Hand-over after the visit to the model-kit customer.

They build radio-controlled cars and aircraft and need a standard-size digital servo with metal gears. It turns a horn to the angle that the receiver asks for and holds it there. Plastic-geared units strip when a wheel hits a kerb. They take 30,000 a year.

What it must do, at 6 V:
- stall torque 0.71 N m for a second or two, and 0.24 N m held for as long as the load lasts
- speed 316 degrees a second
- 90 degrees of travel for pulses of 1.0 to 2.0 ms, and at least 85 degrees each side of neutral before anything solid is hit
- peak draw no more than 12 W; receivers supply 4.5 to 7.2 V

What it fits:
- Tray cut-out 41 x 20.5 mm. Four screws with rubber grommets, 49.4 mm apart along the servo and 9.6 mm across; the grommets need 4.5 mm holes.
- No more than 61 mm over the mounting ends, 30 mm below the tray's top face and 19 mm above it.
- Their horns have a 25-tooth spline for a shaft 5.95 mm over the tips, and an M3 centre screw. The nearest rod hole is 10 mm from the axis.
- The receiver has three 0.64 mm square pins at 2.54 mm pitch. The lead leaves low down at the output end, with at least 240 mm outside the case.

Mass: 60 g at most.

Surroundings: dry outdoor use, -10 to 50 °C, a 750 mm drop, and random vibration of 0.04 g²/Hz. They don't ask for waterproofing.

Their mechanics open servos with a small screwdriver and expect to close them again without special tools.

---

**What the horn asks for**

With a rod at 10 mm, 0.71 N m is a pull of 71 N, and the lasting 0.24 N m is 24 N. The speed of 316 degrees a second is 52.7 rpm.

The cut-out gives me a body of 20 x 40 mm. With 1.2 mm walls, 17.6 mm is left across, so I take a round brushed motor 16 mm in diameter and 17 mm long. It turns at 15,000 rpm free on 6 V and has 2.7 ohms, so it would draw 2.22 A and give 7.6 mN m at stall. The board will hold it to 1.65 A, or 5.5 mN m. Wound to 3.6 ohms for 13,000 rpm, the same motor would have the speed for only about 217 to 1. At 50 °C it would let 1.49 A through and give 0.70 N m at the horn, which is too little.

These figures bracket the ratio. If poor grease leaves an efficiency of 0.57 over teeth, bushes and bearings, torque needs at least 0.71 / (0.0055 x 0.57) = 226. Speed allows at most 15,000 / 52.7 = 285, less whatever friction takes. I aim for the low end.

**Getting 240 to 1 into a 20 mm wide box**

Three stages would need about 6:1 each. An 11-tooth pinion then wants a 66-tooth output wheel. That is 33 mm across at module 0.5, and still 19.8 mm at module 0.3, in a top case 18 mm wide inside. So I use four stages: 10:50, 12:48, 12:48 and 11:33, which multiply to 240.

The first three use module 0.3, the finest hob in the shop, and each has 9.0 mm centres. The last uses module 0.5 at 11.0 mm. Strung out in a row, those centres add up to 38 mm, the whole length inside the top case, before any wheel has its radius. I fold the train instead. Gears 1 and 3 share one fixed 2 mm pin in the middle, and gear 2 stands directly over the motor. Equal centres make that possible.

The motor stands upright under a gear deck, at the end away from the output. Lying down, it would need a right-angle first mesh, which is harder to set than spur gears on fixed centres. Its pinion works in a chamber inside a tower on the deck, open on one side toward the first wheel. The second wheel is shaped like a hat and covers that tower, so its lower bearing sits above the motor pinion without costing length.

**Teeth and shafts**

The output wheel has a pitch radius of 8.25 mm, so its teeth carry 0.71 / 0.00825 = 86 N. Over a 4.7 mm face at module 0.5, with a form factor of 0.32, the roots see about 114 MPa.

I choose brass for this piece. It also needs a broached spline, a bearing pocket, a milled slot and a tapped hole, and brass cuts cleanly in all of them. The price is softer flanks. I estimate 740 MPa of contact pressure at stall, so they will bed in under repeated stalls.

Allowing 0.9 efficiency for each pair of teeth alone, gear 3 carries 0.71 / (3 x 0.9) = 0.26 N m and gear 2 carries 0.073 N m. On the 1.8 mm pitch radius of its 12-tooth pinion, that is 41 N over only 2 mm of face. This is the hardest-worked mesh, so both sides are pre-hardened 42CrMo4. The other two pinions on the way to the output are the same steel. The motor pinion, first wheel and hat wheel see 12 N or less and are brass. The two slow stages have 25 degree flanks.

At 30,000 a year, turning and hobbing suit all the gears. The steel pinions are turned with a smaller hub at one end and then hobbed right through. The tooth stumps that remain grip the wheel like a knurl.

Two 6 x 10 x 3 ball bearings carry the output, 9.7 mm apart. A 71 N pull halfway up the exposed spline puts 71 x 14.5 / 9.7 = 106 N on the upper one, and the tooth load can add 25 N. That is 131 N against a static rating of around 200 N, which the supplier has to confirm. Plain bushes would take the load but add friction to a train with little to spare. The shaft's weakest section is the 5.2 mm neck below the spline, around the M3 hole: 29 MPa in torsion at stall.

**Holding the centres in plastic**

The case is three mouldings in 30% glass-filled nylon: a middle case with the deck, a top case with the tabs, and a bottom cover. The upper end of the centre pin pushes with about 86 x 0.54 + 41 x 0.84 = 81 N, the two tooth loads of gear 3 shared out by their heights. A bare 2 mm pin in a 1.5 mm deep seat would press the nylon at 27 MPa. A 3.5 mm knurled brass bush brings that to 15 MPa.

The shop's moulds don't hold the bearing and bush seats closely enough for module 0.3 teeth. Both cases are therefore moulded with 0.1 mm of stock there. Each has its seats and its half of the locating register machined in one holding, the seats to a position of 0.03 mm. Six lips on the middle case enter four rebates in the top case with 0.01 mm of play.

**Knowing the angle, and stopping**

A potentiometer under the deck sends its shaft up through the hollow boss of the lower bearing. A rigid joint to the gear would load that shaft sideways with every small misalignment. I use an acetal cross-slide key, which slides one way on the shaft's flats and the other way in the gear's slot. Crush ribs take out its play.

A 1.5 mm steel pin in the output wheel meets two posts in the top case at 95 degrees each side, with 0.71 / 0.0058 = 122 N at stall. The potentiometer's 220 degree track covers those 190 degrees.

**Board and lead**

The board lies beside the motor, under the potentiometer. Its controller compares pulse and wiper and drives an H-bridge. It chops the current at 1.65 A, and after 2 s of stall cuts it to 0.55 A. That leaves 0.55² x 2.7 = 0.8 W of heat in the motor, and still holds the lasting 0.24 N m. Before it reverses the motor, it brakes it to a stop.

The lead is a flat ribbon of three 26 AWG wires with a three-way plug. A soft strain relief is squeezed in the bottom joint.

**Putting it together**

Gear 1 slides in from the side and the centre pin drops through it, followed by the lower bearing. The motor goes in from below, and two M1.6 screws with thread lock hold it from above. Then come the potentiometer and coupler, gear 2, the output gear and gear 3. The top case closes over them with its bearing and bushes already in.

The board goes in from below, and the potentiometer pins and motor tags are soldered in plain view. Four 2 x 28 screws clamp all three case parts from underneath. One screwdriver opens the servo, but the same screws also free the top case, so a mechanic has to hold the stack together.

**Check against the brief**

- Stall torque 0.71 N m: not shown yet, to be tested cool and at 50 °C. The sum passes by only 3%, on an assumed efficiency. That has to be measured before release, and below 0.56 the servo needs a stronger motor. With a cool motor and poor grease I get 0.0055 x 240 x 0.57 = 0.75 N m. At 50 °C even a neodymium magnet is about 3% weaker, which leaves 0.75 x 0.97 = 0.73 N m. The windings may heat up by another 30 degrees during the stall: at 80 °C they have 3.33 ohms, and with 0.3 ohm allowed for the board and lead, 6 / 3.63 = 1.65 A still gets through. The supplier has to confirm such a motor at 16 x 17 mm, and it may cost more.
- Lasting 0.24 N m: met for holding still, missed for moving the horn back to its angle, motor temperature at 50 °C to be tested. By its free speed and stall torque, the motor spends about 0.12 A on its own friction, so 0.55 A gives 5.5 x 0.43 / 1.53 = 1.5 mN m. Friction in the train helps to hold a load still, and even without it that holds 0.0015 x 240 = 0.36 N m. Moving the horn is harder. After more than 2 s of stall, 0.55 A drives only 0.75 x 0.43 / 1.53 = 0.21 N m, and less with a warm magnet or stiffer grease, so a 0.24 N m load can then keep the horn off its angle. The reduced limit has to rise to about 0.65 A, for 0.73 x 0.53 / 1.53 = 0.25 N m with a warm magnet, at 1.1 W of heat.
- Speed: 316 degrees a second needs 12,600 of the motor's 15,000 rpm. To be tested with cold grease.
- Travel: met, with the stops at 95 degrees each side. How well their nylon posts stand repeated stalls is to be tested. The 90 degrees for 1 to 2 ms is set in firmware, to be tested.
- Draw: met at stall, with 1.65 x 6 = 9.9 W. The 12 W are 2.0 A, which leaves 0.35 A for brief overshoot of the limit. A motor reversed at speed adds its own voltage to the receiver's and overshoots most, so the controller brakes it to a stop first, which draws nothing from the receiver. The peak is to be measured. The board is specified for 4.5 to 7.2 V, to be tested at both ends.
- Tray: met. The body is 20 x 40 mm, with 4.5 mm holes at 49.4 x 9.6 mm. The relief stands 5 mm beyond the end, so the servo tips in lead end first. On a tray drilled 48 x 10 mm the grommets would sit about 0.7 mm off centre.
- Envelope: met, with 54.8 mm over the tabs, 26.5 mm below the tray face and 16.5 mm above.
- Horn and receiver: met, with the 25-tooth spline, M3 thread and 2.54 mm plug. About 270 mm of lead is outside.
- Mass: met. The specification says 49 g and my tally by groups gives 52 g.
- Drop, vibration and cold: to be tested.
- Kerb hits: not shown. The brief gives no shock load, so I have to ask the customer for one or measure it on a car, then work out teeth, stop posts and upper bearing for it.
- Opening and closing with a small screwdriver: met for the case itself. If the output gear has been off, pushing it back over the coupler's ribs loads the potentiometer, which is backed by an anvil at first assembly. Whether it can be refitted by hand without one is to be tested.

Known weak spots are the bedding-in of the brass output teeth, about 0.9 degrees of estimated backlash at the horn, and an unsealed shaft hole that lets in dust and water. All three stay open. If stalls wear the teeth too far, the output wheel needs a steel toothed rim. The customer has to say how much backlash the models can take. If dust gets past the upper bearing's shields, that bearing has to be a sealed one.

design.py (build123d, millimetres) builds the pieces and their assembly, and ends with product, the parts list, where each made piece names the folder of its shop programs. Its other words: bodies: what moves as one, the first standing still; joins: how the copies of a body hold; joints: a tree, each at 0 in the pose drawn; stops: copies that meet at the end of a range; couples: gears, screws, belts and cables; cables: drawn only; order: each copy with the way it comes from, and how far; show: about six seconds of the product at work; part_of: the larger machine; yearly: how many are made in a year; spec: the ratings, loads, sizes and flows of such a product; drives: what moves each axis; tolerances: datums, sizes and fits that matter, by piece. Part 1 of 2:

FILE: design.py
"""Standard-size digital servo with metal gears and two ball bearings."""

import math
from collections import namedtuple

from build123d import *


ON_BASE = (Align.CENTER, Align.CENTER, Align.MIN)
HANGING = (Align.CENTER, Align.CENTER, Align.MAX)

# ---- Case. Its three mouldings share one origin, the middle of the base.
CASE_W, CASE_L, CASE_H = 20, 40, 37
CORNER_R = 1.0
DRAFT = 0.5
SHUT_OFF_DRAFT = 5
WALL, INSIDE_R = 1.2, 0.4
COVER_H = 3  # lower seam
SEAM_Z = 23.8  # upper seam
DECK_Z = 23  # the gear deck lies sunk in the rim of the middle case
LIP_T, LIP_H, LIP_PLAY, LIP_LEAD = 0.9, 0.9, 0.05, 0.3
REGISTER_INSET, REGISTER_PLAY = 0.85, 0.01  # the lips of the middle case stand in rebates of the top case
REBATE_W, REBATE_H, SIDE_REBATE_L, END_REBATE_L = 2, 1.1, 28.8, 8.8
SEAT_STOCK = 0.1  # register and seats are moulded with this stock and sized in one holding, as the moulds hold no 0.02
COVER_DRAFT, COVER_EDGE_R = 6, 0.6

# Mounting tabs of a standard-size servo, for a cut-out of 41 x 20.5
TAB_SPAN, TAB_W, TAB_T, TAB_Z, TAB_R = 54.8, 17.2, 2.3, 26.5, 0.8
MOUNT_ALONG, MOUNT_ACROSS, MOUNT_D, MOUNT_SLOT = 49.4, 9.6, 4.5, 2.6
TAB_RIB_W, TAB_RIB_L, TAB_RIB_H = 1.7, 3.8, 0.7

# Arched shoulder, roof and shaft boss
TOP_WALL = 1.0
ARCH = [(-CASE_L / 2, 33.0), (6, 36.2), (CASE_L / 2, 35.3)]  # y, z
ARCH_EDGE_R = 0.4
ROOF_W, ROOF_END_Y, ROOF_DRAFT, ROOF_STEP = 17.6, 18.4, 3, 0.3
CREST_Y, CREST_R, SLOPE_ANGLE = -14.2, 45, 47
WAVE_Y, WAVE_SWING, WAVE_PITCH = 0.4, 0.7, 8
LABEL_W, LABEL_L, LABEL_T, LABEL_Y, LABEL_R = 15.2, 9.8, 0.1, -7.3, 0.5
LABEL_MARGIN, LABEL_RECESS = 0.2, 0.2
BOSS_FOOT_D, BOSS_TOP_D, BOSS_STEP_D, BOSS_TOP_Z, BOSS_STEP_H = 14.6, 11.4, 10.4, 38.9, 0.2
SHAFT_HOLE_D = 6.3

# Case screws
SCREW_D, SCREW_L, SCREW_HEAD_D, SCREW_HEAD_H, SCREW_PITCH = 2, 28, 3.0, 1.0, 0.6
SCREW_X, SCREW_Y = 7.5, 17.5
SCREW_HOLE_D, SCREW_PILOT_D, SCREW_PILOT_DEPTH = 2.2, 1.6, 6
POST_CORE_DEPTHS = 2, 4  # beyond the pilot holes, at the motor end and the lead end
SCREW_SEAT_D, SCREW_SEAT_Z = 3.3, 1.2
POST_R, TOP_POST_R, COVER_POST_R = 2.0, 1.75, 2.5
SCREWS = [(sx * SCREW_X, sy * SCREW_Y) for sy in (-1, 1) for sx in (-1, 1)]

# ---- Gear train: four spur stages, 240 : 1; the two slow ones have 25 degree flanks
Teeth = namedtuple("Teeth", "module count shift pressure_angle backlash")
MOTOR_PINION, FIRST_WHEEL = Teeth(0.3, 10, 0.4, 20, 0.01), Teeth(0.3, 50, -0.4, 20, 0.04)  # 5 : 1 in the finest module that the hobber has
SMALL_PINION, HAT_WHEEL = Teeth(0.3, 12, 0.4, 20, 0.02), Teeth(0.3, 48, -0.4, 20, 0.02)
HAT_PINION, THIRD_WHEEL = Teeth(0.3, 12, 0.2, 25, 0.015), Teeth(0.3, 48, -0.2, 25, 0.015)
FINAL_PINION, OUTPUT_WHEEL = Teeth(0.5, 11, 0.2, 25, 0.015), Teeth(0.5, 33, -0.2, 25, 0.015)

OUTPUT_Y = 9.8
CENTRE_Y = OUTPUT_Y - OUTPUT_WHEEL.module * (OUTPUT_WHEEL.count + FINAL_PINION.count) / 2
MOTOR_Y = CENTRE_Y - FIRST_WHEEL.module * (FIRST_WHEEL.count + MOTOR_PINION.count) / 2  # gear 2 stands over the motor

BUSH_D, BUSH_L, BUSH_BORE, BUSH_PROUD, BUSH_PRESS = 3.5, 1.6, 2, 0.1, 0.04  # a knurl stands 0.05 higher and bites into the case
BUSH_SEAT_D, BUSH_SEAT_L, BUSH_BOSS_D = BUSH_D - BUSH_PRESS, BUSH_L - BUSH_PROUD, 5.5
PIN_FIT, RUNNING_PLAY = 0.005, 0.03  # the centre pin in its bushes; gears on the pin and trunnions in their bushes
PIN_D, CENTRE_PIN_L = BUSH_BORE - PIN_FIT, 13.8  # needle roller DIN 5402
RUNNING_BORE = PIN_D + RUNNING_PLAY  # reamed after the wheel is pressed on
TRUNNION_D, TRUNNION_L = BUSH_BORE - RUNNING_PLAY, 1.5  # the pinion of gear 2 is cut on its shaft
END_PLAY, EDGE = 0.05, 0.15  # under each gear, of the 0.25 that it can float; broken edges
HUB_PRESS, HUB_PROUD = 0.03, 0.1  # a pinion's shortened teeth grip in its wheel
SMALL_HUB_D, SMALL_FACE = 4, 2.1
HAT_HUB_D, HAT_CROWN_T = 3.5, 1.5
FINAL_HUB_D, FINAL_FACE = 5, 5.1
FIRST_FACE, HAT_FACE, THIRD_FACE = 1.2, 1.4, 2
HAT_D, HAT_BORE = 9.2, 7.2
MOTOR_PINION_FACE, MOTOR_PINION_BORE, MOTOR_PINION_GRIP = 1.9, 1.48, 1.25
SMALL_HUB_L, HAT_HUB_L, FINAL_HUB_L = FIRST_FACE + HUB_PROUD, HAT_CROWN_T + HUB_PROUD, THIRD_FACE + HUB_PROUD

DECK_BUSH_Z = DECK_Z - BUSH_SEAT_L
TOWER_BUSH_Z = 26.3
GEAR_1_Z = DECK_BUSH_Z + BUSH_L + END_PLAY
GEAR_2_Z = TOWER_BUSH_Z + BUSH_L + END_PLAY
GEAR_3_Z = GEAR_1_Z + SMALL_HUB_L + SMALL_FACE + END_PLAY
TOP_BUSH_Z = GEAR_3_Z + FINAL_FACE + FINAL_HUB_L + 3 * END_PLAY
HAT_Z = GEAR_1_Z + SMALL_HUB_L + (SMALL_FACE - HAT_FACE) / 2
HAT_H = GEAR_2_Z + HAT_HUB_L - HAT_Z
HAT_PINION_FACE = TOP_BUSH_Z - 4 * END_PLAY - GEAR_2_Z - HAT_HUB_L

# ---- Output gear. Servo spline, 25 teeth, with an M3 hole for the horn's screw
SPLINE_TEETH, SPLINE_D, SPLINE_ROOT_D, SPLINE_ANGLE, SPLINE_V = 25, 5.95, 5.25, 82, 0.4
SPLINE_TOP_Z, SPLINE_L, SPLINE_CHAMFER = 43, 4.2, 0.5
SPLINE_NECK_D, SPLINE_NECK_L = 5.2, 0.8  # run-out of the spline's broach
HORN_SCREW_D, HORN_THREAD_L, HORN_DRILL_D, HORN_DRILL_L, HORN_SINK_D = 3, 5.5, 2.5, 7.5, 3.9
BEARING_BORE, BEARING_D, BEARING_W, BEARING_SPLIT_D = 6, 10, 3, 7.6  # ball bearing MR106ZZ
BEARING_RELIEF_D, BEARING_RELIEF_H, BEARING_WALL = 8.6, 0.25, 1.2
LOWER_BEARING_Z, UPPER_BEARING_Z = 25, 34.7
PIVOT_SEAT_D, TOP_SEAT_D = BEARING_BORE + 0.03, BEARING_D - 0.04  # full round seats in the cases, a light press
RING_PLAY = 0.005  # the output gear slides onto both bearings, so that no press goes through their balls
JOURNAL_D, POCKET_D = BEARING_BORE - RING_PLAY, BEARING_D + RING_PLAY
OUTPUT_Z, OUTPUT_FACE, OUTPUT_HUB_D, OUTPUT_NECK_D, OUTPUT_END_PLAY = 26.7, 4.7, 12.4, 6.8, 0.2
TOOTH_CHAMFER = 0.3  # on both ends of the output wheel's teeth
SLOT_L, SLOT_W, SLOT_R, SLOT_DEPTH = 7.2, 4.9, 1.1, 2.2  # for the coupler
COUPLER_L, COUPLER_H, COUPLER_R, COUPLER_LEAD = 6, 1.9, 0.8, 0.4  # its ends leave room for the gate's vestige
COUPLER_PLAY, COUPLER_FLOAT = 0.16, 0.3  # its body clears slot and flats; it slides on its ribs along the one and, across it, along the other
COUPLER_GRIP, SLOT_RIB_PITCH, FLAT_RIB_PITCH = 0.1, 3.8, 1.8  # the ribs are crushed to size, and leave no play
COUPLER_RIB_H = (COUPLER_PLAY + COUPLER_GRIP) / 2
STOP_PIN_D, STOP_PIN_L, STOP_PIN_R, STOP_PIN_DEPTH, STOP_HOLE_D = 1.5, 5, 5.8, 2.5, 1.48
TRAVEL = 95  # to each side of neutral
STOP_POST_L, STOP_POST_WALL, STOP_POST_X, STOP_POST_Z = 3.6, 1.1, 5.2, 31.8
STOP_FACE_Y = OUTPUT_Y + STOP_PIN_R * math.cos(math.radians(TRAVEL)) - STOP_PIN_D / 2
SLOT_Z = LOWER_BEARING_Z + BEARING_W + BEARING_RELIEF_H
COUPLER_Z = SLOT_Z + (SLOT_DEPTH - COUPLER_H) / 2

# ---- Gear deck
DECK_T, RIB_T = 1.4, 0.9
PIVOT_D, PIVOT_FLAT, PIVOT_RIB_H = 7.2, 3.15, 1.6  # hollow boss of the lower bearing
TOWER_D = 6.6  # boss of gear 2
CHAMBER_D, CHAMBER_TOP_Z, WINDOW_Y = 4.4, 25.4, 1.0  # room of the motor pinion, open toward the first wheel
SIDE_LIPS = [(-14.2, -9.4), (7, 14.2)]  # the first wheel slides in between them
END_LIP_L = 8.4
LIP_X, LIP_Y = (size / 2 - REGISTER_INSET - REGISTER_PLAY for size in (CASE_W, CASE_L))
PARTITION_Y, PARTITION_Z = -1.5, 6.5

# ---- Motor, potentiometer, board and lead inside the case
MOTOR_D, MOTOR_L, MOTOR_CAP_D, MOTOR_CAP_L, MOTOR_Z = 16, 17, 15, 2.5, 20.7
MOTOR_BOSS_D, MOTOR_BOSS_H, MOTOR_TAIL_H, MOTOR_SHAFT_D, MOTOR_SHAFT_L = 5, 1, 1.5, 1.5, 3.6
MOTOR_SCREW_X, MOTOR_SCREW_D, MOTOR_SCREW_L, MOTOR_SCREW_HOLE_D, MOTOR_PAD_D = 5.5, 1.6, 4, 1.8, 4
MOTOR_TAG_X, MOTOR_TAG_W, MOTOR_TAG_H = 5.5, 1.6, 1.8
MOTOR_THREAD_L, MOTOR_SCREW_HEAD_D, MOTOR_SCREW_HEAD_H, MOTOR_EDGE_R = 3, 3.2, 1.3, 0.5
TAG_T, SHAFT_PLAY = 0.3, 0.02
POT_D, POT_H, POT_BASE_T, POT_Z, POT_BUSH_D, POT_BUSH_H = 11, 4.7, 0.8, 21.4, 4.5, 2.2
POT_SHAFT_D, POT_FLATS, POT_SHAFT_HOLE_D = 3, 1.4, 3.4
POT_EAR_Y, POT_EAR_D, POT_SCREW_L = -7.8, 4, 5
POT_PIN_X, POT_PIN_PITCH, POT_PIN_D, POT_PIN_PROUD = 4.9, 2.5, 0.8, 1  # its three pins reach through the board
POT_BASE_Z = POT_Z - POT_H
BOARD_W, BOARD_Y0, BOARD_Y1, BOARD_T, BOARD_Z, BOARD_R = 17.1, -0.8, 18.5, 1.0, 7.7, 0.6
BOARD_NOTCH_X, BOARD_NOTCH_Y, BOARD_PLAY = 5.2, 15.2, 0.2
LEDGE_X, LEDGE_YS, BOARD_POST_L = 7.6, (1.2, 13.6), 1.6
WIRE_HOLE_D, POT_HOLE_D = 0.8, 1.0
LEAD_HOLES = [(x, 13.5) for x in (-2.2, 0, 2.2)]  # signal, plus, ground
POT_HOLES = [(POT_PIN_X, OUTPUT_Y + k * POT_PIN_PITCH) for k in (1, 0, -1)]  # reference, wiper, ground
MOTOR_HOLES = [(x, 0.7) for x in (-MOTOR_TAG_X, MOTOR_TAG_X)]
PAD_W, PAD_L, PAD_T, PAD_R = 14, 28, 0.25, 1.5
LEAD_Z, RELIEF_NECK_W, RELIEF_NECK_H, RELIEF_FLANGE, RELIEF_FLANGE_T = 3.8, 6, 3, 0.7, 1.0
RELIEF_BOOT_L, RELIEF_TIP_W, RELIEF_TIP_H, RELIEF_R = 5, 5.8, 3.1, 0.8
NOTCH_H, NOTCH_R, WIRE_GRIP = 2.6, 0.5, 0.15  # the case squeezes the relief, and the relief the lead

# ---- Lead and JR plug: three contacts at 2.54 pitch for 0.64 square pins
WIRE_D, MOTOR_WIRE_D = 1.3, 1.0
PLUG_L, PLUG_W, PLUG_T, PLUG_PITCH, PLUG_BEVEL = 13, 7.8, 2.1, 2.54, 0.4
PLUG_COLLAR_L, PLUG_COLLAR_T = 3.8, 2.7
PLUG_WINDOW, PLUG_FINGER_W, PLUG_SKIN = (2.9, 7.4), 1.3, 0.4
CONTACT_L, CONTACT_W, CONTACT_T, CONTACT_X, CONTACT_SHEET, PIN_ENTRY = 10, 1.8, 1.3, 2.4, 0.2, 0.9
PLUG_AT, PLUG_HEADING = (-25.4, -3.3, PLUG_W / 2), 37
LEAD_WAY = [(-11.5, 34.5, 4.5), (-28, 36.5, 5), (-38.5, 36.3, 6.5), (-47, 35, 8), (-52.5, 32, 9), (-55.7, 27, 10), (-56.3, 22.5, 10.5),
            (-53.5, 18.4, 11), (-48.5, 16, 12), (-40, 13, 13), (-31.5, 11, 13), (-24.5, 10.5, 13), (-17.3, 12, 12.5), (-12.8, 15.4, 12),
            (-11, 20.5, 11.5), (-11.6, 25.3, 11), (-14.5, 29, 10.5), (-20, 32.5, 10), (-30, 37.5, 8.5), (-40, 42, 7), (-47, 44, 6),
            (-53.5, 43.5, 5.5), (-59, 40, 5), (-63.5, 34.5, 4), (-65.5, 27.5, 3.5), (-65.5, 19, 3), (-64.7, 9.5, 2.5), (-63.3, 2, 2.5),
            (-60, -3.2, 2.5), (-54.5, -7.5, 2.5), (-48, -9.6, 2.5), (-40.5, -9.9, 2.5), (-34, -8.2, 3)]


def lean(height, angle=DRAFT):
    """How far a drafted wall moves over a height."""
    return height * math.tan(math.radians(angle))


def tip_d(teeth):
    return teeth.module * (teeth.count + 2 + 2 * teeth.shift)


def root_d(teeth):
    return teeth.module * (teeth.count - 2.5 + 2 * teeth.shift)


def toothed(teeth):
    """Outline of an involute spur gear, with a tooth on +X."""
    alpha = math.radians(teeth.pressure_angle)
    pitch, tip, root = teeth.module * teeth.count / 2, tip_d(teeth) / 2, root_d(teeth) / 2
    base = pitch * math.cos(alpha)
    thickness = teeth.module * (math.pi / 2 + 2 * teeth.shift * math.tan(alpha)) - teeth.backlash

    def flank(r, tooth, side):
        roll = math.acos(base / max(r, base))
        half = thickness / (2 * pitch) + math.tan(alpha) - alpha - math.tan(roll) + roll
        angle = 2 * math.pi * tooth / teeth.count + side * half
        return r * math.cos(angle), r * math.sin(angle)

    foot = base if base > root + 0.1 * teeth.module else root
    with BuildSketch(mode=Mode.PRIVATE) as outline:
        with BuildLine():
            for k in range(teeth.count):
                for side in (-1, 1):
                    ThreePointArc(*(flank(r, k, side) for r in (foot, (foot + tip) / 2, tip)))
                    if foot > root:
                        Line(flank(root, k, side), flank(foot, k, side))
                ThreePointArc(flank(tip, k, -1), flank(tip, k, 0), flank(tip, k, 1))
                ThreePointArc(flank(root, k, 1), flank(root, k + 0.5, 0), flank(root, k + 1, -1))
        make_face()
    return outline.sketch


def half_section(points):
    """Section of a round piece about Z, from (diameter, z) corners."""
    with BuildSketch(Plane.XZ, mode=Mode.PRIVATE) as section:
        with BuildLine():
            Polyline([(d / 2, z) for d, z in points], close=True)
        make_face()
    return section.sketch


def case_outline(z, inset=0.0, post_r=None):
    """Plan of the case at a height; with post_r, the room that the four screw posts leave."""
    with BuildSketch(Plane.XY.offset(z), mode=Mode.PRIVATE) as plan:
        if post_r is None:
            RectangleRounded(CASE_W - 2 * inset, CASE_L - 2 * inset, CORNER_R)
        else:
            Rectangle(CASE_W - 2 * inset, CASE_L - 2 * inset)
            with Locations([(x + math.copysign(post_r, x), y + math.copysign(post_r, y)) for x, y in SCREWS]):
                RectangleRounded(4 * post_r, 4 * post_r, post_r, mode=Mode.SUBTRACT)
            fillet([v for v in plan.vertices() if max(abs(v.X) - CASE_W / 2, abs(v.Y) - CASE_L / 2) > -inset - END_PLAY], INSIDE_R)
    return plan.sketch


def drafted(plan, height, angle=DRAFT, floor_r=0.0):
    """A plan extruded up (or down), its walls leaning in by the angle and its far end rounded."""
    with BuildPart(mode=Mode.PRIVATE) as prism:
        extrude(plan, height)
        walls = [f for f in prism.faces() if abs(f.normal_at().Z) < 0.5]
        draft(walls, Plane((0, 0, plan.center().Z), z_dir=(0, 0, height)), angle)
        if floor_r:
            fillet(prism.faces().sort_by(Axis.Z)[-1 if height > 0 else 0].edges(), floor_r)
    return prism.part


def bush_seat(stock):
    """Section of a bush's seat with its lead-in, from its mouth at z = 0 upward."""
    bore, lead = BUSH_SEAT_D - 2 * stock, LIP_LEAD + stock
    return half_section([(0, 0), (bore + 2 * lead, 0), (bore, lead), (bore, BUSH_SEAT_L), (0, BUSH_SEAT_L)])


def under_arch(drop=0.0):
    """Side view of all that lies under the arched shoulder."""
    arch = [(y, z - drop) for y, z in ARCH]
    with BuildSketch(Plane.YZ, mode=Mode.PRIVATE) as side:
        with BuildLine():
            ThreePointArc(*arch)
            Polyline(arch[-1], (arch[-1][0], 0), (arch[0][0], 0), arch[0])
        make_face()
    return side.sketch


def roof_block(inset=0.0):
    """The flat roof with its curved slope toward the motor end; with an inset, the room under it."""
    top, depth = CASE_H + ROOF_STEP, 6
    if inset:
        top = CASE_H - inset
    crest_r = CREST_R - inset * math.tan(math.radians(45 - SLOPE_ANGLE / 2))
    with BuildPart(mode=Mode.PRIVATE) as roof:
        with BuildSketch(Plane.XY.offset(top)):
            with Locations((0, ROOF_END_Y - inset)):
                Rectangle(ROOF_W - 2 * inset, CASE_L, align=(Align.CENTER, Align.MAX))
        extrude(amount=-depth, taper=-ROOF_DRAFT)
        with Locations((0, CREST_Y + CREST_R, CASE_H - inset + 1)):
            Cone(crest_r + lean(depth + 1, SLOPE_ANGLE), crest_r - lean(1, SLOPE_ANGLE), depth + 2, align=HANGING, mode=Mode.INTERSECT)
        extrude(case_outline(top - depth, WALL / 2 + inset), depth, mode=Mode.INTERSECT)
    return roof.part


def gear_room():
    """The room inside the top case, before its bosses."""
    with BuildPart(mode=Mode.PRIVATE) as room:
        add(drafted(case_outline(SEAM_Z, TOP_WALL, TOP_POST_R), CASE_H - SEAM_Z))
        extrude(under_arch(WALL), CASE_W, both=True, mode=Mode.INTERSECT)
        with BuildPart():
            add(roof_block(WALL))
            add(drafted(case_outline(SEAM_Z, TOP_WALL, TOP_POST_R), CASE_H - SEAM_Z), mode=Mode.INTERSECT)
    return room.part


def make_top_case(stock=0.0):
    """With stock: as it leaves the mould."""
    roof_z, ceiling_z = CASE_H + ROOF_STEP, CASE_H - WALL
    with BuildPart() as case:
        # Walls, drafted both ways from the underside of the tabs, and the arched shoulder
        extrude(case_outline(TAB_Z), CASE_H - TAB_Z, taper=DRAFT)
        extrude(under_arch(), CASE_W, both=True, mode=Mode.INTERSECT)
        fillet(case.faces().sort_by(Axis.Z)[-1].edges(), ARCH_EDGE_R)
        extrude(case_outline(TAB_Z), SEAM_Z - TAB_Z, taper=DRAFT)

        # Roof with its wavy step and the label's recess
        add(roof_block())
        with BuildSketch(Plane.XY.offset(CASE_H)):
            with BuildLine():
                turns = [(k * WAVE_PITCH / 2, WAVE_Y - WAVE_SWING * (-1) ** k) for k in range(-3, 4)]
                Spline(turns, tangents=[(1, 0)] * len(turns))
                Polyline(turns[-1], (turns[-1][0], -CASE_L), (turns[0][0], -CASE_L), turns[0])
            make_face()
        extrude(amount=2 * ROOF_STEP, dir=(0, 0, 1), mode=Mode.SUBTRACT)
        with BuildSketch(Plane.XY.offset(CASE_H)):
            with Locations((0, LABEL_Y)):
                RectangleRounded(LABEL_W + 2 * LABEL_MARGIN, LABEL_L + 2 * LABEL_MARGIN, LABEL_R + LABEL_MARGIN)
        extrude(amount=-LABEL_RECESS, mode=Mode.SUBTRACT)

        # Stepped shaft boss
        with Locations((0, OUTPUT_Y, roof_z)):
            Cone(BOSS_FOOT_D / 2, BOSS_TOP_D / 2, BOSS_TOP_Z - BOSS_STEP_H - roof_z, align=ON_BASE)
        with Locations((0, OUTPUT_Y, BOSS_TOP_Z)):
            Cone(BOSS_STEP_D / 2, BOSS_STEP_D / 2 - lean(BOSS_STEP_H, 20), BOSS_STEP_H, align=HANGING)

        # Tabs with open slots, and a rib on each
        with BuildSketch(Plane.XY.offset(TAB_Z)):
            RectangleRounded(TAB_W, TAB_SPAN, TAB_R)
            with GridLocations(MOUNT_ACROSS, MOUNT_ALONG, 2, 2):
                Circle(MOUNT_D / 2, mode=Mode.SUBTRACT)
            with GridLocations(MOUNT_ACROSS, TAB_SPAN, 2, 2):
                Rectangle(MOUNT_SLOT, TAB_SPAN - MOUNT_ALONG, mode=Mode.SUBTRACT)
        extrude(amount=TAB_T, taper=DRAFT)
        with BuildSketch(Plane.XY.offset(TAB_Z + TAB_T)):
            SlotOverall(CASE_L + 2 * TAB_RIB_L, TAB_RIB_W, rotation=90)
        extrude(amount=TAB_RIB_H, taper=2 * ROOF_DRAFT)

        add(gear_room(), mode=Mode.SUBTRACT)

        # Bearing ring, bush bosses and the rib that ties them
        with BuildSketch(Plane.XY.offset(UPPER_BEARING_Z)):
            with Locations((0, OUTPUT_Y)):
                Circle(BEARING_D / 2 + BEARING_WALL)
            with Locations((0, MOTOR_Y)):
                Rectangle(RIB_T, OUTPUT_Y - MOTOR_Y, align=(Align.CENTER, Align.MIN))
        extrude(amount=ceiling_z - UPPER_BEARING_Z)
        with Locations([(0, y, TOP_BUSH_Z + BUSH_PROUD) for y in (CENTRE_Y, MOTOR_Y)]):
            Cone(BUSH_BOSS_D / 2, BUSH_BOSS_D / 2 + lean(ceiling_z - TOP_BUSH_Z, ROOF_DRAFT), ceiling_z - TOP_BUSH_Z, align=ON_BASE)

        # Two stop posts, boxed against the side walls
        with BuildPart():
            with BuildSketch(Plane.XY.offset(STOP_POST_Z)):
                with Locations((0, STOP_FACE_Y)):
                    Rectangle(CASE_W - TOP_WALL, STOP_POST_L, align=(Align.CENTER, Align.MAX))
                Rectangle(2 * STOP_POST_X, CASE_L, mode=Mode.SUBTRACT)
            extrude(amount=ceiling_z - STOP_POST_Z, taper=-DRAFT)
            with BuildSketch(Plane.XY.offset(STOP_POST_Z)):
                core_x0, core_x1 = STOP_POST_X + STOP_POST_WALL, CASE_W / 2 - TOP_WALL / 2
                with Locations([(side * (core_x0 + core_x1) / 2, STOP_FACE_Y - STOP_POST_L / 2) for side in (-1, 1)]):
                    RectangleRounded(core_x1 - core_x0, STOP_POST_L - 2 * STOP_POST_WALL, INSIDE_R)
            extrude(amount=ceiling_z - STOP_POST_Z, taper=2 * DRAFT, mode=Mode.SUBTRACT)

        # Seats of the upper bearing and the bushes, pilot holes of the case screws
        floor_z, seat_d, lead = UPPER_BEARING_Z + BEARING_W, TOP_SEAT_D - 2 * stock, LIP_LEAD + stock
        seat = half_section([(0, UPPER_BEARING_Z), (seat_d + 2 * lead, UPPER_BEARING_Z), (seat_d, UPPER_BEARING_Z + lead),
                             (seat_d, floor_z), (BEARING_RELIEF_D, floor_z), (BEARING_RELIEF_D, floor_z + BEARING_RELIEF_H),
                             (SHAFT_HOLE_D, floor_z + BEARING_RELIEF_H), (SHAFT_HOLE_D, BOSS_TOP_Z), (0, BOSS_TOP_Z)])
        revolve(seat.moved(Location((0, OUTPUT_Y, 0))), Axis((0, OUTPUT_Y, 0), (0, 0, 1)), mode=Mode.SUBTRACT)
        for y in (CENTRE_Y, MOTOR_Y):
            revolve(bush_seat(stock).moved(Location((0, y, TOP_BUSH_Z + BUSH_PROUD))), Axis((0, y, 0), (0, 0, 1)), mode=Mode.SUBTRACT)
        for y, depth in zip((-SCREW_Y, SCREW_Y), POST_CORE_DEPTHS):
            with Locations((-SCREW_X, y, SEAM_Z), (SCREW_X, y, SEAM_Z)):
                Cylinder(SCREW_PILOT_D / 2, SCREW_PILOT_DEPTH, align=ON_BASE, mode=Mode.SUBTRACT)
                Cone(SCREW_D / 2, SCREW_PILOT_D / 2, SCREW_PITCH, align=ON_BASE, mode=Mode.SUBTRACT)
                with Locations((0, 0, SCREW_PILOT_DEPTH)):
                    Cone(SCREW_PILOT_D / 2, SCREW_PILOT_D / 2 - lean(depth, ROOF_DRAFT), depth, align=ON_BASE, mode=Mode.SUBTRACT)

        # Rebates for the lips of the middle case
        if not stock:
            with BuildSketch(Plane.XY.offset(SEAM_Z)):
                with GridLocations(CASE_W - 2 * REGISTER_INSET - REBATE_W, 0, 2, 1):
                    SlotCenterToCenter(SIDE_REBATE_L, REBATE_W, rotation=90)
                with GridLocations(0, CASE_L - 2 * REGISTER_INSET - REBATE_W, 1, 2):
                    SlotCenterToCenter(END_REBATE_L, REBATE_W)
            extrude(amount=REBATE_H, mode=Mode.SUBTRACT)
    return case.part


def pinion_chamber():
    """Room of the motor pinion in the tower of gear 2, with its window toward the first wheel."""
    height = CHAMBER_TOP_Z - MOTOR_Z
    with BuildPart(mode=Mode.PRIVATE) as chamber:
        with Locations((0, MOTOR_Y, MOTOR_Z)):
            Cone(TOWER_D / 2 + END_PLAY + lean(height, SHUT_OFF_DRAFT), TOWER_D / 2 + END_PLAY, height, align=ON_BASE)
        split(bisect_by=Plane((0, MOTOR_Y + WINDOW_Y, CHAMBER_TOP_Z), z_dir=(0, 1, -lean(1, ROOF_DRAFT))))
        with Locations((0, MOTOR_Y, MOTOR_Z)):
            Cone(CHAMBER_D / 2 + lean(height, 1), CHAMBER_D / 2, height, align=ON_BASE)
            Cylinder(MOTOR_BOSS_D / 2 + END_PLAY / 2, MOTOR_BOSS_H + LIP_LEAD, align=ON_BASE)
    return chamber.part


def lead_notch():
    """Opening of the strain relief in the lower seam."""
    with BuildSketch(Plane.XZ.offset(-CASE_L / 2 + WALL / 2), mode=Mode.PRIVATE) as notch:
        with Locations((0, LEAD_Z)):
            RectangleRounded(RELIEF_NECK_W, NOTCH_H, NOTCH_R)
    return notch.sketch


def make_middle_case(stock=0.0):
    """With stock: as it leaves the mould."""
    height, under_z, tower_z = SEAM_Z - COVER_H, DECK_Z - DECK_T, TOWER_BUSH_Z + BUSH_SEAT_L
    lip_x, lip_y, lip_t = LIP_X + stock, LIP_Y + stock, LIP_T + stock
    with BuildPart() as case:
        extrude(case_outline(COVER_H), height, taper=DRAFT)
        add(drafted(case_outline(COVER_H, WALL, POST_R), under_z - COVER_H, floor_r=INSIDE_R / 2), mode=Mode.SUBTRACT)

        # Sunk deck, and the lips that locate the top case
        extrude(case_outline(DECK_Z, CASE_W / 2 - LIP_X + LIP_T, POST_R), SEAM_Z - DECK_Z, mode=Mode.SUBTRACT)
        with BuildSketch(Plane.XY.offset(SEAM_Z)):
            for y0, y1 in SIDE_LIPS:
                with Locations([(side * (lip_x - lip_t / 2), (y0 + y1) / 2) for side in (-1, 1)]):
                    Rectangle(lip_t, y1 - y0)
            with GridLocations(0, 2 * lip_y - lip_t, 1, 2):
                Rectangle(END_LIP_L, lip_t)
        extrude(amount=LIP_H)
        chamfer([e for e in case.edges().group_by(Axis.Z)[-1] if abs(e.center().X) > lip_x - END_PLAY or abs(e.center().Y) > lip_y - END_PLAY], LIP_LEAD + stock)

        # Hollow pivot of the lower bearing with three ribs
        with BuildSketch(Plane.XY.offset(DECK_Z)):
            with Locations((0, OUTPUT_Y)):
                Circle(PIVOT_D / 2)
            with Locations((0, OUTPUT_Y - PIVOT_FLAT)):
                Rectangle(PIVOT_D, PIVOT_D, align=(Align.CENTER, Align.MAX), mode=Mode.SUBTRACT)
        extrude(amount=LOWER_BEARING_Z - DECK_Z, taper=DRAFT)
        with Locations((0, OUTPUT_Y, LOWER_BEARING_Z)):
            Cylinder(PIVOT_SEAT_D / 2 + stock, BEARING_W - 2 * END_PLAY, align=ON_BASE)
        chamfer(case.edges().group_by(Axis.Z)[-1], LIP_LEAD + stock)
        with BuildSketch(Plane.XY.offset(DECK_Z)):
            with Locations((0, OUTPUT_Y)):
                Rectangle(2 * LIP_X - LIP_T, WALL)
                Rectangle(WALL, LIP_Y - OUTPUT_Y - LIP_T / 2, align=(Align.CENTER, Align.MIN))
        extrude(amount=PIVOT_RIB_H, taper=2 * DRAFT)

        # Tower of gear 2
        with Locations((0, MOTOR_Y, DECK_Z)):
            Cone(TOWER_D / 2, TOWER_D / 2 - lean(tower_z - DECK_Z, 2 * DRAFT), tower_z - DECK_Z, align=ON_BASE)

        # Under the deck: motor pads, boss of the centre pin, partition, potentiometer boss and board ledges
        with BuildSketch(Plane.XY.offset(MOTOR_Z)):
            with Locations((0, MOTOR_Y)):
                Circle(MOTOR_BOSS_D / 2 + WALL)
                Rectangle(CASE_W, MOTOR_D, align=(Align.CENTER, Align.MIN), mode=Mode.SUBTRACT)
                SlotCenterToCenter(2 * MOTOR_SCREW_X, MOTOR_PAD_D)
            with Locations((0, CENTRE_Y)):
                Circle(BUSH_BOSS_D / 2)
        extrude(amount=under_z - MOTOR_Z)
        with BuildSketch(Plane.XY.offset(PARTITION_Z)):
            with Locations((0, PARTITION_Y)):
                Rectangle(CASE_W - 1.5 * WALL, RIB_T)
        extrude(amount=under_z - PARTITION_Z, taper=-DRAFT)
        with BuildSketch(Plane.XY.offset(POT_BASE_Z + POT_BASE_T)):
            with Locations((0, OUTPUT_Y + POT_EAR_Y)):
                Circle(POT_EAR_D / 2)
            with Locations((0, PARTITION_Y)):
                Rectangle(WALL, OUTPUT_Y + POT_EAR_Y - PARTITION_Y, align=(Align.CENTER, Align.MIN))
        extrude(amount=under_z - POT_BASE_Z - POT_BASE_T, taper=-DRAFT)
        with BuildSketch(Plane.XY.offset(BOARD_Z + BOARD_T)):
            with Locations([(0, y) for y in LEDGE_YS]):
                Rectangle(CASE_W - 1.5 * WALL, RIB_T)
            Rectangle(2 * LEDGE_X, CASE_L, mode=Mode.SUBTRACT)
        extrude(amount=under_z - BOARD_Z - BOARD_T, taper=-DRAFT)

        # Holes and seats
        add(pinion_chamber(), mode=Mode.SUBTRACT)
        with Locations([(x, MOTOR_Y, MOTOR_Z) for x in (-MOTOR_SCREW_X, MOTOR_SCREW_X)]):
            Cylinder(MOTOR_SCREW_HOLE_D / 2, DECK_Z - MOTOR_Z, align=ON_BASE, mode=Mode.SUBTRACT)
        for y, z in ((CENTRE_Y, DECK_Z), (MOTOR_Y, tower_z)):
            revolve(bush_seat(stock).moved(Location((0, y, z), (180, 0, 0))), Axis((0, y, 0), (0, 0, 1)), mode=Mode.SUBTRACT)
        with Locations((0, OUTPUT_Y, under_z)):
            Cylinder(POT_BUSH_D / 2 + END_PLAY / 2, POT_BUSH_H, align=ON_BASE, mode=Mode.SUBTRACT)
            Cone(POT_BUSH_D / 2 + LIP_LEAD, POT_BUSH_D / 2, LIP_LEAD, align=ON_BASE, mode=Mode.SUBTRACT)
            Cone(POT_SHAFT_HOLE_D / 2 + lean(SLOT_Z - under_z), POT_SHAFT_HOLE_D / 2, SLOT_Z - under_z, align=ON_BASE, mode=Mode.SUBTRACT)
        with Locations((0, OUTPUT_Y + POT_EAR_Y, POT_BASE_Z + POT_BASE_T)):
            Cylinder(SCREW_PILOT_D / 2, POT_SCREW_L - LIP_LEAD, align=ON_BASE, mode=Mode.SUBTRACT)
        with Locations([(x, y, COVER_H + height / 2) for x, y in SCREWS]):
            Cone(SCREW_HOLE_D / 2, SCREW_HOLE_D / 2 + lean(height / 2), height / 2, align=ON_BASE, mode=Mode.SUBTRACT)
            Cone(SCREW_HOLE_D / 2 + lean(height / 2), SCREW_HOLE_D / 2, height / 2, align=HANGING, mode=Mode.SUBTRACT)
        extrude(lead_notch(), WALL, both=True, mode=Mode.SUBTRACT)
    return case.part


def make_bottom_cover():
    lip_x, lip_y = (size / 2 - WALL - LIP_PLAY for size in (CASE_W, CASE_L))
    with BuildPart() as cover:
        extrude(case_outline(COVER_H), -COVER_H, taper=COVER_DRAFT)
        fillet(cover.edges().group_by(Axis.Z)[0], COVER_EDGE_R)
        add(drafted(case_outline(COVER_H, WALL, COVER_POST_R), WALL - COVER_H, 2 * DRAFT, INSIDE_R / 2), mode=Mode.SUBTRACT)

        # Lips that locate it, and four posts under the board
        with BuildSketch(Plane.XY.offset(WALL)):
            with GridLocations(2 * lip_x - LIP_T, 0, 2, 1):
                Rectangle(LIP_T, 2 * (SCREW_Y - POST_R - LIP_LEAD))
            with Locations((0, LIP_T / 2 - lip_y)):
                Rectangle(2 * (SCREW_X - POST_R - LIP_LEAD), LIP_T)
            with Locations([(side * (SCREW_X - POST_R - LIP_LEAD - LIP_T / 2), lip_y - LIP_T / 2) for side in (-1, 1)]):
                Rectangle(LIP_T, LIP_T)
        extrude(amount=COVER_H + LIP_H - WALL)
        chamfer([e for e in cover.edges().group_by(Axis.Z)[-1] if abs(e.center().X) > lip_x - END_PLAY or abs(e.center().Y) > lip_y - END_PLAY], LIP_LEAD)
        with BuildSketch(Plane.XY.offset(WALL)):
            with GridLocations(2 * lip_x, 0, 2, 1):
                Rectangle(LIP_T, 2 * (SCREW_Y - POST_R - LIP_LEAD))
            with Locations((0, -lip_y)):
                Rectangle(2 * (SCREW_X - POST_R - LIP_LEAD), LIP_T)
            with Locations([(side * (SCREW_X - POST_R - LIP_LEAD - LIP_T / 2), lip_y) for side in (-1, 1)]):
                Rectangle(LIP_T, LIP_T)
        extrude(amount=COVER_H - WALL)
        with BuildSketch(Plane.XY.offset(WALL)):
            with Locations([(side * (lip_x - LIP_LEAD - WALL / 2), y) for side in (-1, 1) for y in LEDGE_YS]):
                Rectangle(WALL, BOARD_POST_L)
        extrude(amount=BOARD_Z - BOARD_PLAY - WALL, taper=2 * DRAFT)

        # Screw seats and the lower part of the lead's notch
        with Locations(SCREWS):
            Cylinder(SCREW_SEAT_D / 2, SCREW_SEAT_Z, align=ON_BASE, mode=Mode.SUBTRACT)
            Cylinder(SCREW_HOLE_D / 2, COVER_H, align=ON_BASE, mode=Mode.SUBTRACT)
        extrude(lead_notch(), WALL, both=True, mode=Mode.SUBTRACT)
    return cover.part


def make_output_gear():
    """Origin: the underside of its hub."""
    wheel_z, slot_z = OUTPUT_Z - LOWER_BEARING_Z, SLOT_Z - LOWER_BEARING_Z
    neck_z, top_z = UPPER_BEARING_Z - OUTPUT_END_PLAY - LOWER_BEARING_Z, SPLINE_TOP_Z - LOWER_BEARING_Z
    spline_z = top_z - SPLINE_L
    journal_z = spline_z - SPLINE_NECK_L
    face_z, tip = wheel_z + OUTPUT_FACE, tip_d(OUTPUT_WHEEL)
    with BuildPart() as gear:
        # Spline with its lead-in
        with BuildSketch(Plane.XY.offset(spline_z)):
            Circle(SPLINE_D / 2)
            with PolarLocations(SPLINE_ROOT_D / 2, SPLINE_TEETH, 180 / SPLINE_TEETH):
                Polygon((0, 0), (SPLINE_V, -lean(SPLINE_V, SPLINE_ANGLE / 2)), (SPLINE_V, lean(SPLINE_V, SPLINE_ANGLE / 2)), align=None, mode=Mode.SUBTRACT)
        extrude(amount=SPLINE_L)
        revolve(half_section([(SPLINE_D - 2 * SPLINE_CHAMFER, top_z), (SPLINE_D + 2 * EDGE, top_z), (SPLINE_D + 2 * EDGE, top_z - SPLINE_CHAMFER - EDGE)]), mode=Mode.SUBTRACT)

        # Wheel, hub, neck and bearing seat
        with BuildSketch(Plane.XY.offset(wheel_z)):
            add(toothed(OUTPUT_WHEEL))
        extrude(amount=OUTPUT_FACE)
        for z, way in ((wheel_z, 1), (face_z, -1)):
            revolve(half_section([(tip - 2 * TOOTH_CHAMFER, z), (tip + 2 * EDGE, z), (tip + 2 * EDGE, z + way * (TOOTH_CHAMFER + EDGE))]), mode=Mode.SUBTRACT)
        revolve(half_section([(0, 0), (OUTPUT_HUB_D - 2 * EDGE, 0), (OUTPUT_HUB_D, EDGE), (OUTPUT_HUB_D, wheel_z), (OUTPUT_NECK_D, wheel_z),
                              (OUTPUT_NECK_D, neck_z), (JOURNAL_D, neck_z), (JOURNAL_D, journal_z - LIP_LEAD),
                              (JOURNAL_D - 2 * LIP_LEAD, journal_z), (SPLINE_NECK_D, journal_z), (SPLINE_NECK_D, spline_z), (0, spline_z)]))

        # Pocket of the lower bearing, slot of the coupler, blind hole of the stop pin
        revolve(half_section([(0, 0), (POCKET_D + 2 * LIP_LEAD, 0), (POCKET_D, LIP_LEAD), (POCKET_D, BEARING_W), (BEARING_RELIEF_D, BEARING_W),
                              (BEARING_RELIEF_D, slot_z), (0, slot_z)]), mode=Mode.SUBTRACT)
        with BuildSketch(Plane.XY.offset(slot_z)):
            RectangleRounded(SLOT_L, SLOT_W, SLOT_R)
        extrude(amount=SLOT_DEPTH, mode=Mode.SUBTRACT)
        stop_hole = half_section([(0, 0), (STOP_HOLE_D + 2 * EDGE, 0), (STOP_HOLE_D, -EDGE), (STOP_HOLE_D, -STOP_PIN_DEPTH),
                                  (0, -STOP_PIN_DEPTH - lean(STOP_HOLE_D / 2, 31))])
        revolve(stop_hole.moved(Location((0, STOP_PIN_R, face_z))), Axis((0, STOP_PIN_R, 0), (0, 0, 1)), mode=Mode.SUBTRACT)

        # Countersunk M3 hole
        revolve(half_section([(0, top_z), (HORN_SINK_D, top_z), (HORN_SCREW_D, top_z - (HORN_SINK_D - HORN_SCREW_D) / 2),
                              (HORN_SCREW_D, top_z - HORN_THREAD_L), (HORN_DRILL_D, top_z - HORN_THREAD_L), (HORN_DRILL_D, top_z - HORN_DRILL_L),
                              (0, top_z - HORN_DRILL_L - lean(HORN_DRILL_D / 2, 20))]), mode=Mode.SUBTRACT)
    return gear.part


def pinion(teeth, face, hub_d, hub_l, bore=0.0):
    """A pinion whose teeth are turned down at its lower end to a knurl-like hub."""
    hub_d, length = hub_d + HUB_PRESS, hub_l + face
    with BuildPart() as part:
        extrude(toothed(teeth), length)
        outside = tip_d(teeth) + 1
        revolve(half_section([(hub_d - 2 * EDGE, 0), (outside, 0), (outside, hub_l), (hub_d, hub_l), (hub_d, EDGE)]), mode=Mode.SUBTRACT)
        if bore:
            Cylinder(bore / 2, length, align=ON_BASE, mode=Mode.SUBTRACT)
            chamfer([e for e in part.edges().filter_by(GeomType.CIRCLE) if e.is_closed], EDGE)
    return part.part


def make_small_pinion():
    return pinion(SMALL_PINION, SMALL_FACE, SMALL_HUB_D, SMALL_HUB_L, RUNNING_BORE)


def make_final_pinion():
    return pinion(FINAL_PINION, FINAL_FACE, FINAL_HUB_D, FINAL_HUB_L, RUNNING_BORE)


def make_hat_pinion():
    """Solid, with a trunnion at each end. Origin: the end of the lower one."""
    with BuildPart() as shaft:
        Cylinder(TRUNNION_D / 2, 2 * TRUNNION_L + HAT_HUB_L + HAT_PINION_FACE, align=ON_BASE)
        chamfer(shaft.edges().filter_by(GeomType.CIRCLE), EDGE)
        with Locations((0, 0, TRUNNION_L)):
            add(pinion(HAT_PINION, HAT_PINION_FACE, HAT_HUB_D, HAT_HUB_L))
    return shaft.part


def disc_gear(teeth, face, bore):
    """A plain wheel or pinion with a reamed bore."""
    with BuildPart() as gear:
        extrude(toothed(teeth), face)
        Cylinder(bore / 2, face, align=ON_BASE, mode=Mode.SUBTRACT)
        chamfer([e for e in gear.edges().filter_by(GeomType.CIRCLE) if e.is_closed], EDGE)
    return gear.part


def make_first_wheel():
    return disc_gear(FIRST_WHEEL, FIRST_FACE, SMALL_HUB_D)


def make_third_wheel():
    return disc_gear(THIRD_WHEEL, THIRD_FACE, FINAL_HUB_D)


def make_motor_pinion():
    return disc_gear(MOTOR_PINION, MOTOR_PINION_FACE, MOTOR_PINION_BORE)


def make_hat_wheel():
    """Its crown covers the tower."""
    with BuildPart() as wheel:
        extrude(toothed(HAT_WHEEL), HAT_FACE)
        Cylinder(HAT_D / 2, HAT_H, align=ON_BASE)
        Cylinder(HAT_BORE / 2, HAT_H - HAT_CROWN_T, align=ON_BASE, mode=Mode.SUBTRACT)
        Cylinder(HAT_HUB_D / 2, HAT_H, align=ON_BASE, mode=Mode.SUBTRACT)
        chamfer(wheel.edges().group_by(Axis.Z)[-1], EDGE)
    return wheel.part


def make_pin_bush():
    with BuildPart() as bush:
        Cylinder(BUSH_D / 2, BUSH_L, align=ON_BASE)
        Cylinder(BUSH_BORE / 2, BUSH_L, align=ON_BASE, mode=Mode.SUBTRACT)
        chamfer(bush.edges().filter_by(GeomType.CIRCLE), EDGE)
    return bush.part


def crush_rib(length):
    """A V rib on the XZ plane that points to +Y, ramped at its upper end."""
    with BuildPart(mode=Mode.PRIVATE) as rib:
        with BuildSketch():
            Polygon((-COUPLER_RIB_H, 0), (COUPLER_RIB_H, 0), (0, COUPLER_RIB_H), align=None)
        extrude(amount=length)
        split(bisect_by=Plane((0, 0, length), z_dir=(0, -LIP_LEAD, -COUPLER_RIB_H)))
    return rib.part


def make_coupler():
    """A cross-slide key between the potentiometer's flats and the slot of the output gear."""
    width, gap = SLOT_W - COUPLER_PLAY, POT_FLATS + COUPLER_PLAY
    with BuildPart() as coupler:
        with BuildSketch():
            RectangleRounded(COUPLER_L, width, COUPLER_R)
        extrude(amount=COUPLER_H)
        chamfer(coupler.edges().group_by(Axis.Z)[-1], COUPLER_LEAD)
        with BuildSketch():
            RectangleRounded(gap, POT_SHAFT_D + COUPLER_FLOAT, LIP_LEAD)
        extrude(amount=COUPLER_H, mode=Mode.SUBTRACT)
        chamfer(coupler.faces().sort_by(Axis.Z)[0].inner_wires()[0].edges(), EDGE)

        # Four crush ribs bear on the walls of the slot, and four on the flats
        with PolarLocations(width / 2, 2, 90), Locations(Rotation(0, 0, -90)), GridLocations(SLOT_RIB_PITCH, 0, 2, 1):
            add(crush_rib(COUPLER_H - COUPLER_LEAD))
        with PolarLocations(gap / 2, 2), Locations(Location((0, 0, COUPLER_H), (180, 0, 90))), GridLocations(FLAT_RIB_PITCH, 0, 2, 1):
            add(crush_rib(COUPLER_H - EDGE))
    return coupler.part


def board_corners():
    right = [(BOARD_W / 2, BOARD_Y0), (BOARD_W / 2, BOARD_NOTCH_Y), (BOARD_NOTCH_X, BOARD_NOTCH_Y), (BOARD_NOTCH_X, BOARD_Y1)]
    return right + [(-x, y) for x, y in reversed(right)]


def make_control_board():
    """The bare board, notched for two screw posts."""
    with BuildPart() as board:
        with BuildSketch() as outline:
            Polygon(*board_corners(), align=None)
            fillet(outline.vertices(), BOARD_R)
            with Locations(LEAD_HOLES + MOTOR_HOLES):
                Circle(WIRE_HOLE_D / 2, mode=Mode.SUBTRACT)
            with Locations(POT_HOLES):
                Circle(POT_HOLE_D / 2, mode=Mode.SUBTRACT)
        extrude(amount=BOARD_T)
    return board.part


def ribbon_section(y):
    with BuildSketch(Plane.XZ.offset(-y), mode=Mode.PRIVATE) as section:
        SlotOverall(3 * WIRE_D - WIRE_GRIP, WIRE_D - WIRE_GRIP)
    return section.sketch


def make_strain_relief():
    """Origin: on the lead, in the outer face of the case. Its two flanges take the wall between them."""
    flange = RELIEF_NECK_W + 2 * RELIEF_FLANGE, RELIEF_NECK_H + 2 * RELIEF_FLANGE
    gap = WALL + 2 * END_PLAY
    with BuildPart() as relief:
        for y, size in ((0, flange), (RELIEF_BOOT_L, (RELIEF_TIP_W, RELIEF_TIP_H))):
            with BuildSketch(Plane.XZ.offset(-y)):
                RectangleRounded(*size, RELIEF_R + RELIEF_FLANGE / 2)
        loft()
        with BuildSketch(Plane.XZ):
            RectangleRounded(RELIEF_NECK_W, RELIEF_NECK_H, RELIEF_R)
        extrude(amount=gap)
        with BuildSketch(Plane.XZ.offset(gap)):
            RectangleRounded(*flange, RELIEF_R + RELIEF_FLANGE)
        extrude(amount=RELIEF_FLANGE_T)
        extrude(ribbon_section(0), RELIEF_BOOT_L, both=True, mode=Mode.SUBTRACT)
    return relief.part


def film(width, length, radius, thickness):
    with BuildPart() as sheet:
        with BuildSketch():
            RectangleRounded(width, length, radius)
        extrude(amount=thickness)
    return sheet.part


def make_label():
    return film(LABEL_W, LABEL_L, LABEL_R, LABEL_T)


def make_insulating_pad():
    return film(PAD_W, PAD_L, PAD_R, PAD_T)


# ---- Bought parts


def make_motor():
    """Origin: the middle of its front face."""
    with BuildPart() as motor:
        Cylinder(MOTOR_D / 2, MOTOR_L - MOTOR_CAP_L, align=HANGING)
        fillet(motor.edges().group_by(Axis.Z)[-1], MOTOR_EDGE_R)
        Cylinder(MOTOR_CAP_D / 2, MOTOR_L, align=HANGING)
        Cylinder(MOTOR_BOSS_D / 2, MOTOR_BOSS_H, align=ON_BASE)
        chamfer(motor.edges().group_by(Axis.Z)[-1], LIP_LEAD)
        with Locations((0, 0, -MOTOR_L)):
            Cylinder(MOTOR_BOSS_D / 2, MOTOR_TAIL_H, align=HANGING)
            with GridLocations(2 * MOTOR_TAG_X, 0, 2, 1):
                Box(MOTOR_TAG_W, TAG_T, MOTOR_TAG_H, align=HANGING)
        with Locations((0, 0, MOTOR_BOSS_H)):
            Cylinder(MOTOR_SHAFT_D / 2 + SHAFT_PLAY, MOTOR_BOSS_H + MOTOR_L + MOTOR_TAIL_H, align=HANGING, mode=Mode.SUBTRACT)
        with GridLocations(2 * MOTOR_SCREW_X, 0, 2, 1):
            Cylinder(MOTOR_SCREW_D / 2, MOTOR_THREAD_L, align=HANGING, mode=Mode.SUBTRACT)
    return motor.part


def make_motor_rotor():
    """Its tail is open to the anvil that takes the force of pressing the pinion on."""
    with BuildPart() as rotor:
        with Locations((0, 0, MOTOR_SHAFT_L)):
            Cylinder(MOTOR_SHAFT_D / 2, MOTOR_SHAFT_L + MOTOR_L + MOTOR_TAIL_H, align=HANGING)
        chamfer(rotor.edges().group_by(Axis.Z)[-1], EDGE)
    return rotor.part

def make_potentiometer():
    """Origin: the underside of its base plate, which has the ear and the three pins."""
    with BuildPart() as pot:
        Cylinder(POT_D / 2, POT_H, align=ON_BASE)
        Cylinder(POT_BUSH_D / 2, POT_H + POT_BUSH_H, align=ON_BASE)
        with BuildSketch():
            with Locations((0, POT_EAR_Y / 2)):
                SlotCenterToCenter(-POT_EAR_Y, POT_EAR_D, rotation=90)
            with Locations((0, POT_EAR_Y)):
                Circle(SCREW_HOLE_D / 2, mode=Mode.SUBTRACT)
            Rectangle(POT_PIN_X + POT_PIN_D, 3 * POT_PIN_PITCH, align=(Align.MIN, Align.CENTER))
        extrude(amount=POT_BASE_T)
        with Locations([(x, y - OUTPUT_Y) for x, y in POT_HOLES]):
            Cylinder(POT_PIN_D / 2, POT_BASE_Z - BOARD_Z + POT_PIN_PROUD, align=HANGING)
        chamfer(pot.edges().group_by(Axis.Z)[0], LIP_LEAD)
        with Locations((0, 0, POT_BASE_T)):
            Cylinder(POT_SHAFT_D / 2 + SHAFT_PLAY, POT_H + POT_BUSH_H, align=ON_BASE, mode=Mode.SUBTRACT)
    return pot.part


def make_potentiometer_shaft():
    flats_z = COUPLER_Z - POT_BASE_Z
    with BuildPart() as shaft:
        with Locations((0, 0, flats_z)):
            Cylinder(POT_SHAFT_D / 2, flats_z - POT_BASE_T - END_PLAY, align=HANGING)
        with BuildSketch(Plane.XY.offset(flats_z)):
            Circle(POT_SHAFT_D / 2)
            Rectangle(POT_FLATS, POT_SHAFT_D + 1, mode=Mode.INTERSECT)
        extrude(amount=COUPLER_H)
        chamfer(shaft.edges().group_by(Axis.Z)[-1], LIP_LEAD)
    return shaft.part


def bearing_ring(bore, outside):
    with BuildPart() as ring:
        Cylinder(outside / 2, BEARING_W, align=ON_BASE)
        Cylinder(bore / 2, BEARING_W, align=ON_BASE, mode=Mode.SUBTRACT)
        chamfer(ring.edges().filter_by(GeomType.CIRCLE), 0.1)
    return ring.part


def make_bearing_inner_ring():
    return bearing_ring(BEARING_BORE, BEARING_SPLIT_D)


def make_bearing_outer_ring():
    return bearing_ring(BEARING_SPLIT_D + 2 * END_PLAY, BEARING_D)


def dowel(d, length):
    with BuildPart() as pin:
        Cylinder(d / 2, length, align=ON_BASE)
        chamfer(pin.edges().filter_by(GeomType.CIRCLE), d / 10)
    return pin.part


def make_centre_pin():
    return dowel(PIN_D, CENTRE_PIN_L)


def make_stop_pin():
    return dowel(STOP_PIN_D, STOP_PIN_L)


def pan_screw(d, length, head_d, head_h):
    with BuildPart() as screw:
        Cylinder(head_d / 2, head_h, align=ON_BASE)
        fillet(screw.edges().group_by(Axis.Z)[-1], head_h / 2)
        Cylinder(d / 2, length, align=HANGING)
        chamfer(screw.edges().group_by(Axis.Z)[0], d / 5)
        with BuildSketch(Plane.XY.offset(head_h)):
            Rectangle(0.55 * head_d, d / 5)
            Rectangle(d / 5, 0.55 * head_d)
        extrude(amount=-0.6 * head_h, mode=Mode.SUBTRACT)
    return screw.part


def make_case_screw():
    return pan_screw(SCREW_D, SCREW_L, SCREW_HEAD_D, SCREW_HEAD_H)


def make_motor_screw():
    return pan_screw(MOTOR_SCREW_D, MOTOR_SCREW_L, MOTOR_SCREW_HEAD_D, MOTOR_SCREW_HEAD_H)


def make_potentiometer_screw():
    return pan_screw(SCREW_D, POT_SCREW_L, SCREW_HEAD_D, SCREW_HEAD_H)


def make_plug_housing():
    """Origin: the middle of its rear face; it points along +X, with its latch fingers toward -Y."""
    forward = (Align.MIN, Align.CENTER, Align.CENTER)
    ways = [(0, 0, k * PLUG_PITCH) for k in (-1, 0, 1)]
    window_l = PLUG_WINDOW[1] - PLUG_WINDOW[0]
    with BuildPart() as plug:
        Box(PLUG_L, PLUG_T, PLUG_W, align=forward)
        chamfer(plug.edges().filter_by(Axis.X).group_by(Axis.Y)[-1], PLUG_BEVEL)
        with Locations((0, (PLUG_COLLAR_T - PLUG_T) / 2, 0)):
            Box(PLUG_COLLAR_L, PLUG_COLLAR_T, PLUG_W, align=forward)
        with Locations((PLUG_WINDOW[0], (PLUG_SKIN - PLUG_T) / 2, 0)):
            Box(window_l, PLUG_SKIN, PLUG_W, align=forward, mode=Mode.SUBTRACT)
            with Locations(ways):
                Box(window_l - 2 * PLUG_SKIN, PLUG_SKIN, PLUG_FINGER_W, align=forward)
        with Locations(ways):
            Box(CONTACT_X + CONTACT_L, CONTACT_T, CONTACT_W, align=forward, mode=Mode.SUBTRACT)
            Box(PLUG_L, PIN_ENTRY, PIN_ENTRY, align=forward, mode=Mode.SUBTRACT)
            with Locations((0, EDGE, 0)):
                Box(CONTACT_X, CONTACT_T + 2 * PLUG_SKIN - EDGE, CONTACT_W + EDGE, align=forward, mode=Mode.SUBTRACT)
    return plug.part


def make_plug_contact():
    forward = (Align.MIN, Align.CENTER, Align.CENTER)
    with BuildPart() as contact:
        Box(CONTACT_L, CONTACT_T, CONTACT_W, align=forward)
        with Locations((CONTACT_L / 3, 0, 0)):
            Box(CONTACT_L, CONTACT_T - 2 * CONTACT_SHEET, CONTACT_W - 2 * CONTACT_SHEET, align=forward, mode=Mode.SUBTRACT)
    return contact.part


PLUG_PLACE = Location(PLUG_AT, (0, 0, PLUG_HEADING))
TO_GAP = 180 / HAT_PINION.count  # turns a gap of the hat pinion, and of the small pinion with as many teeth, toward its wheel

if __name__ == "__main__":
    bush, inner_ring, outer_ring = make_pin_bush(), make_bearing_inner_ring(), make_bearing_outer_ring()
    case_screw, motor_screw, contact = make_case_screw(), make_motor_screw(), make_plug_contact()
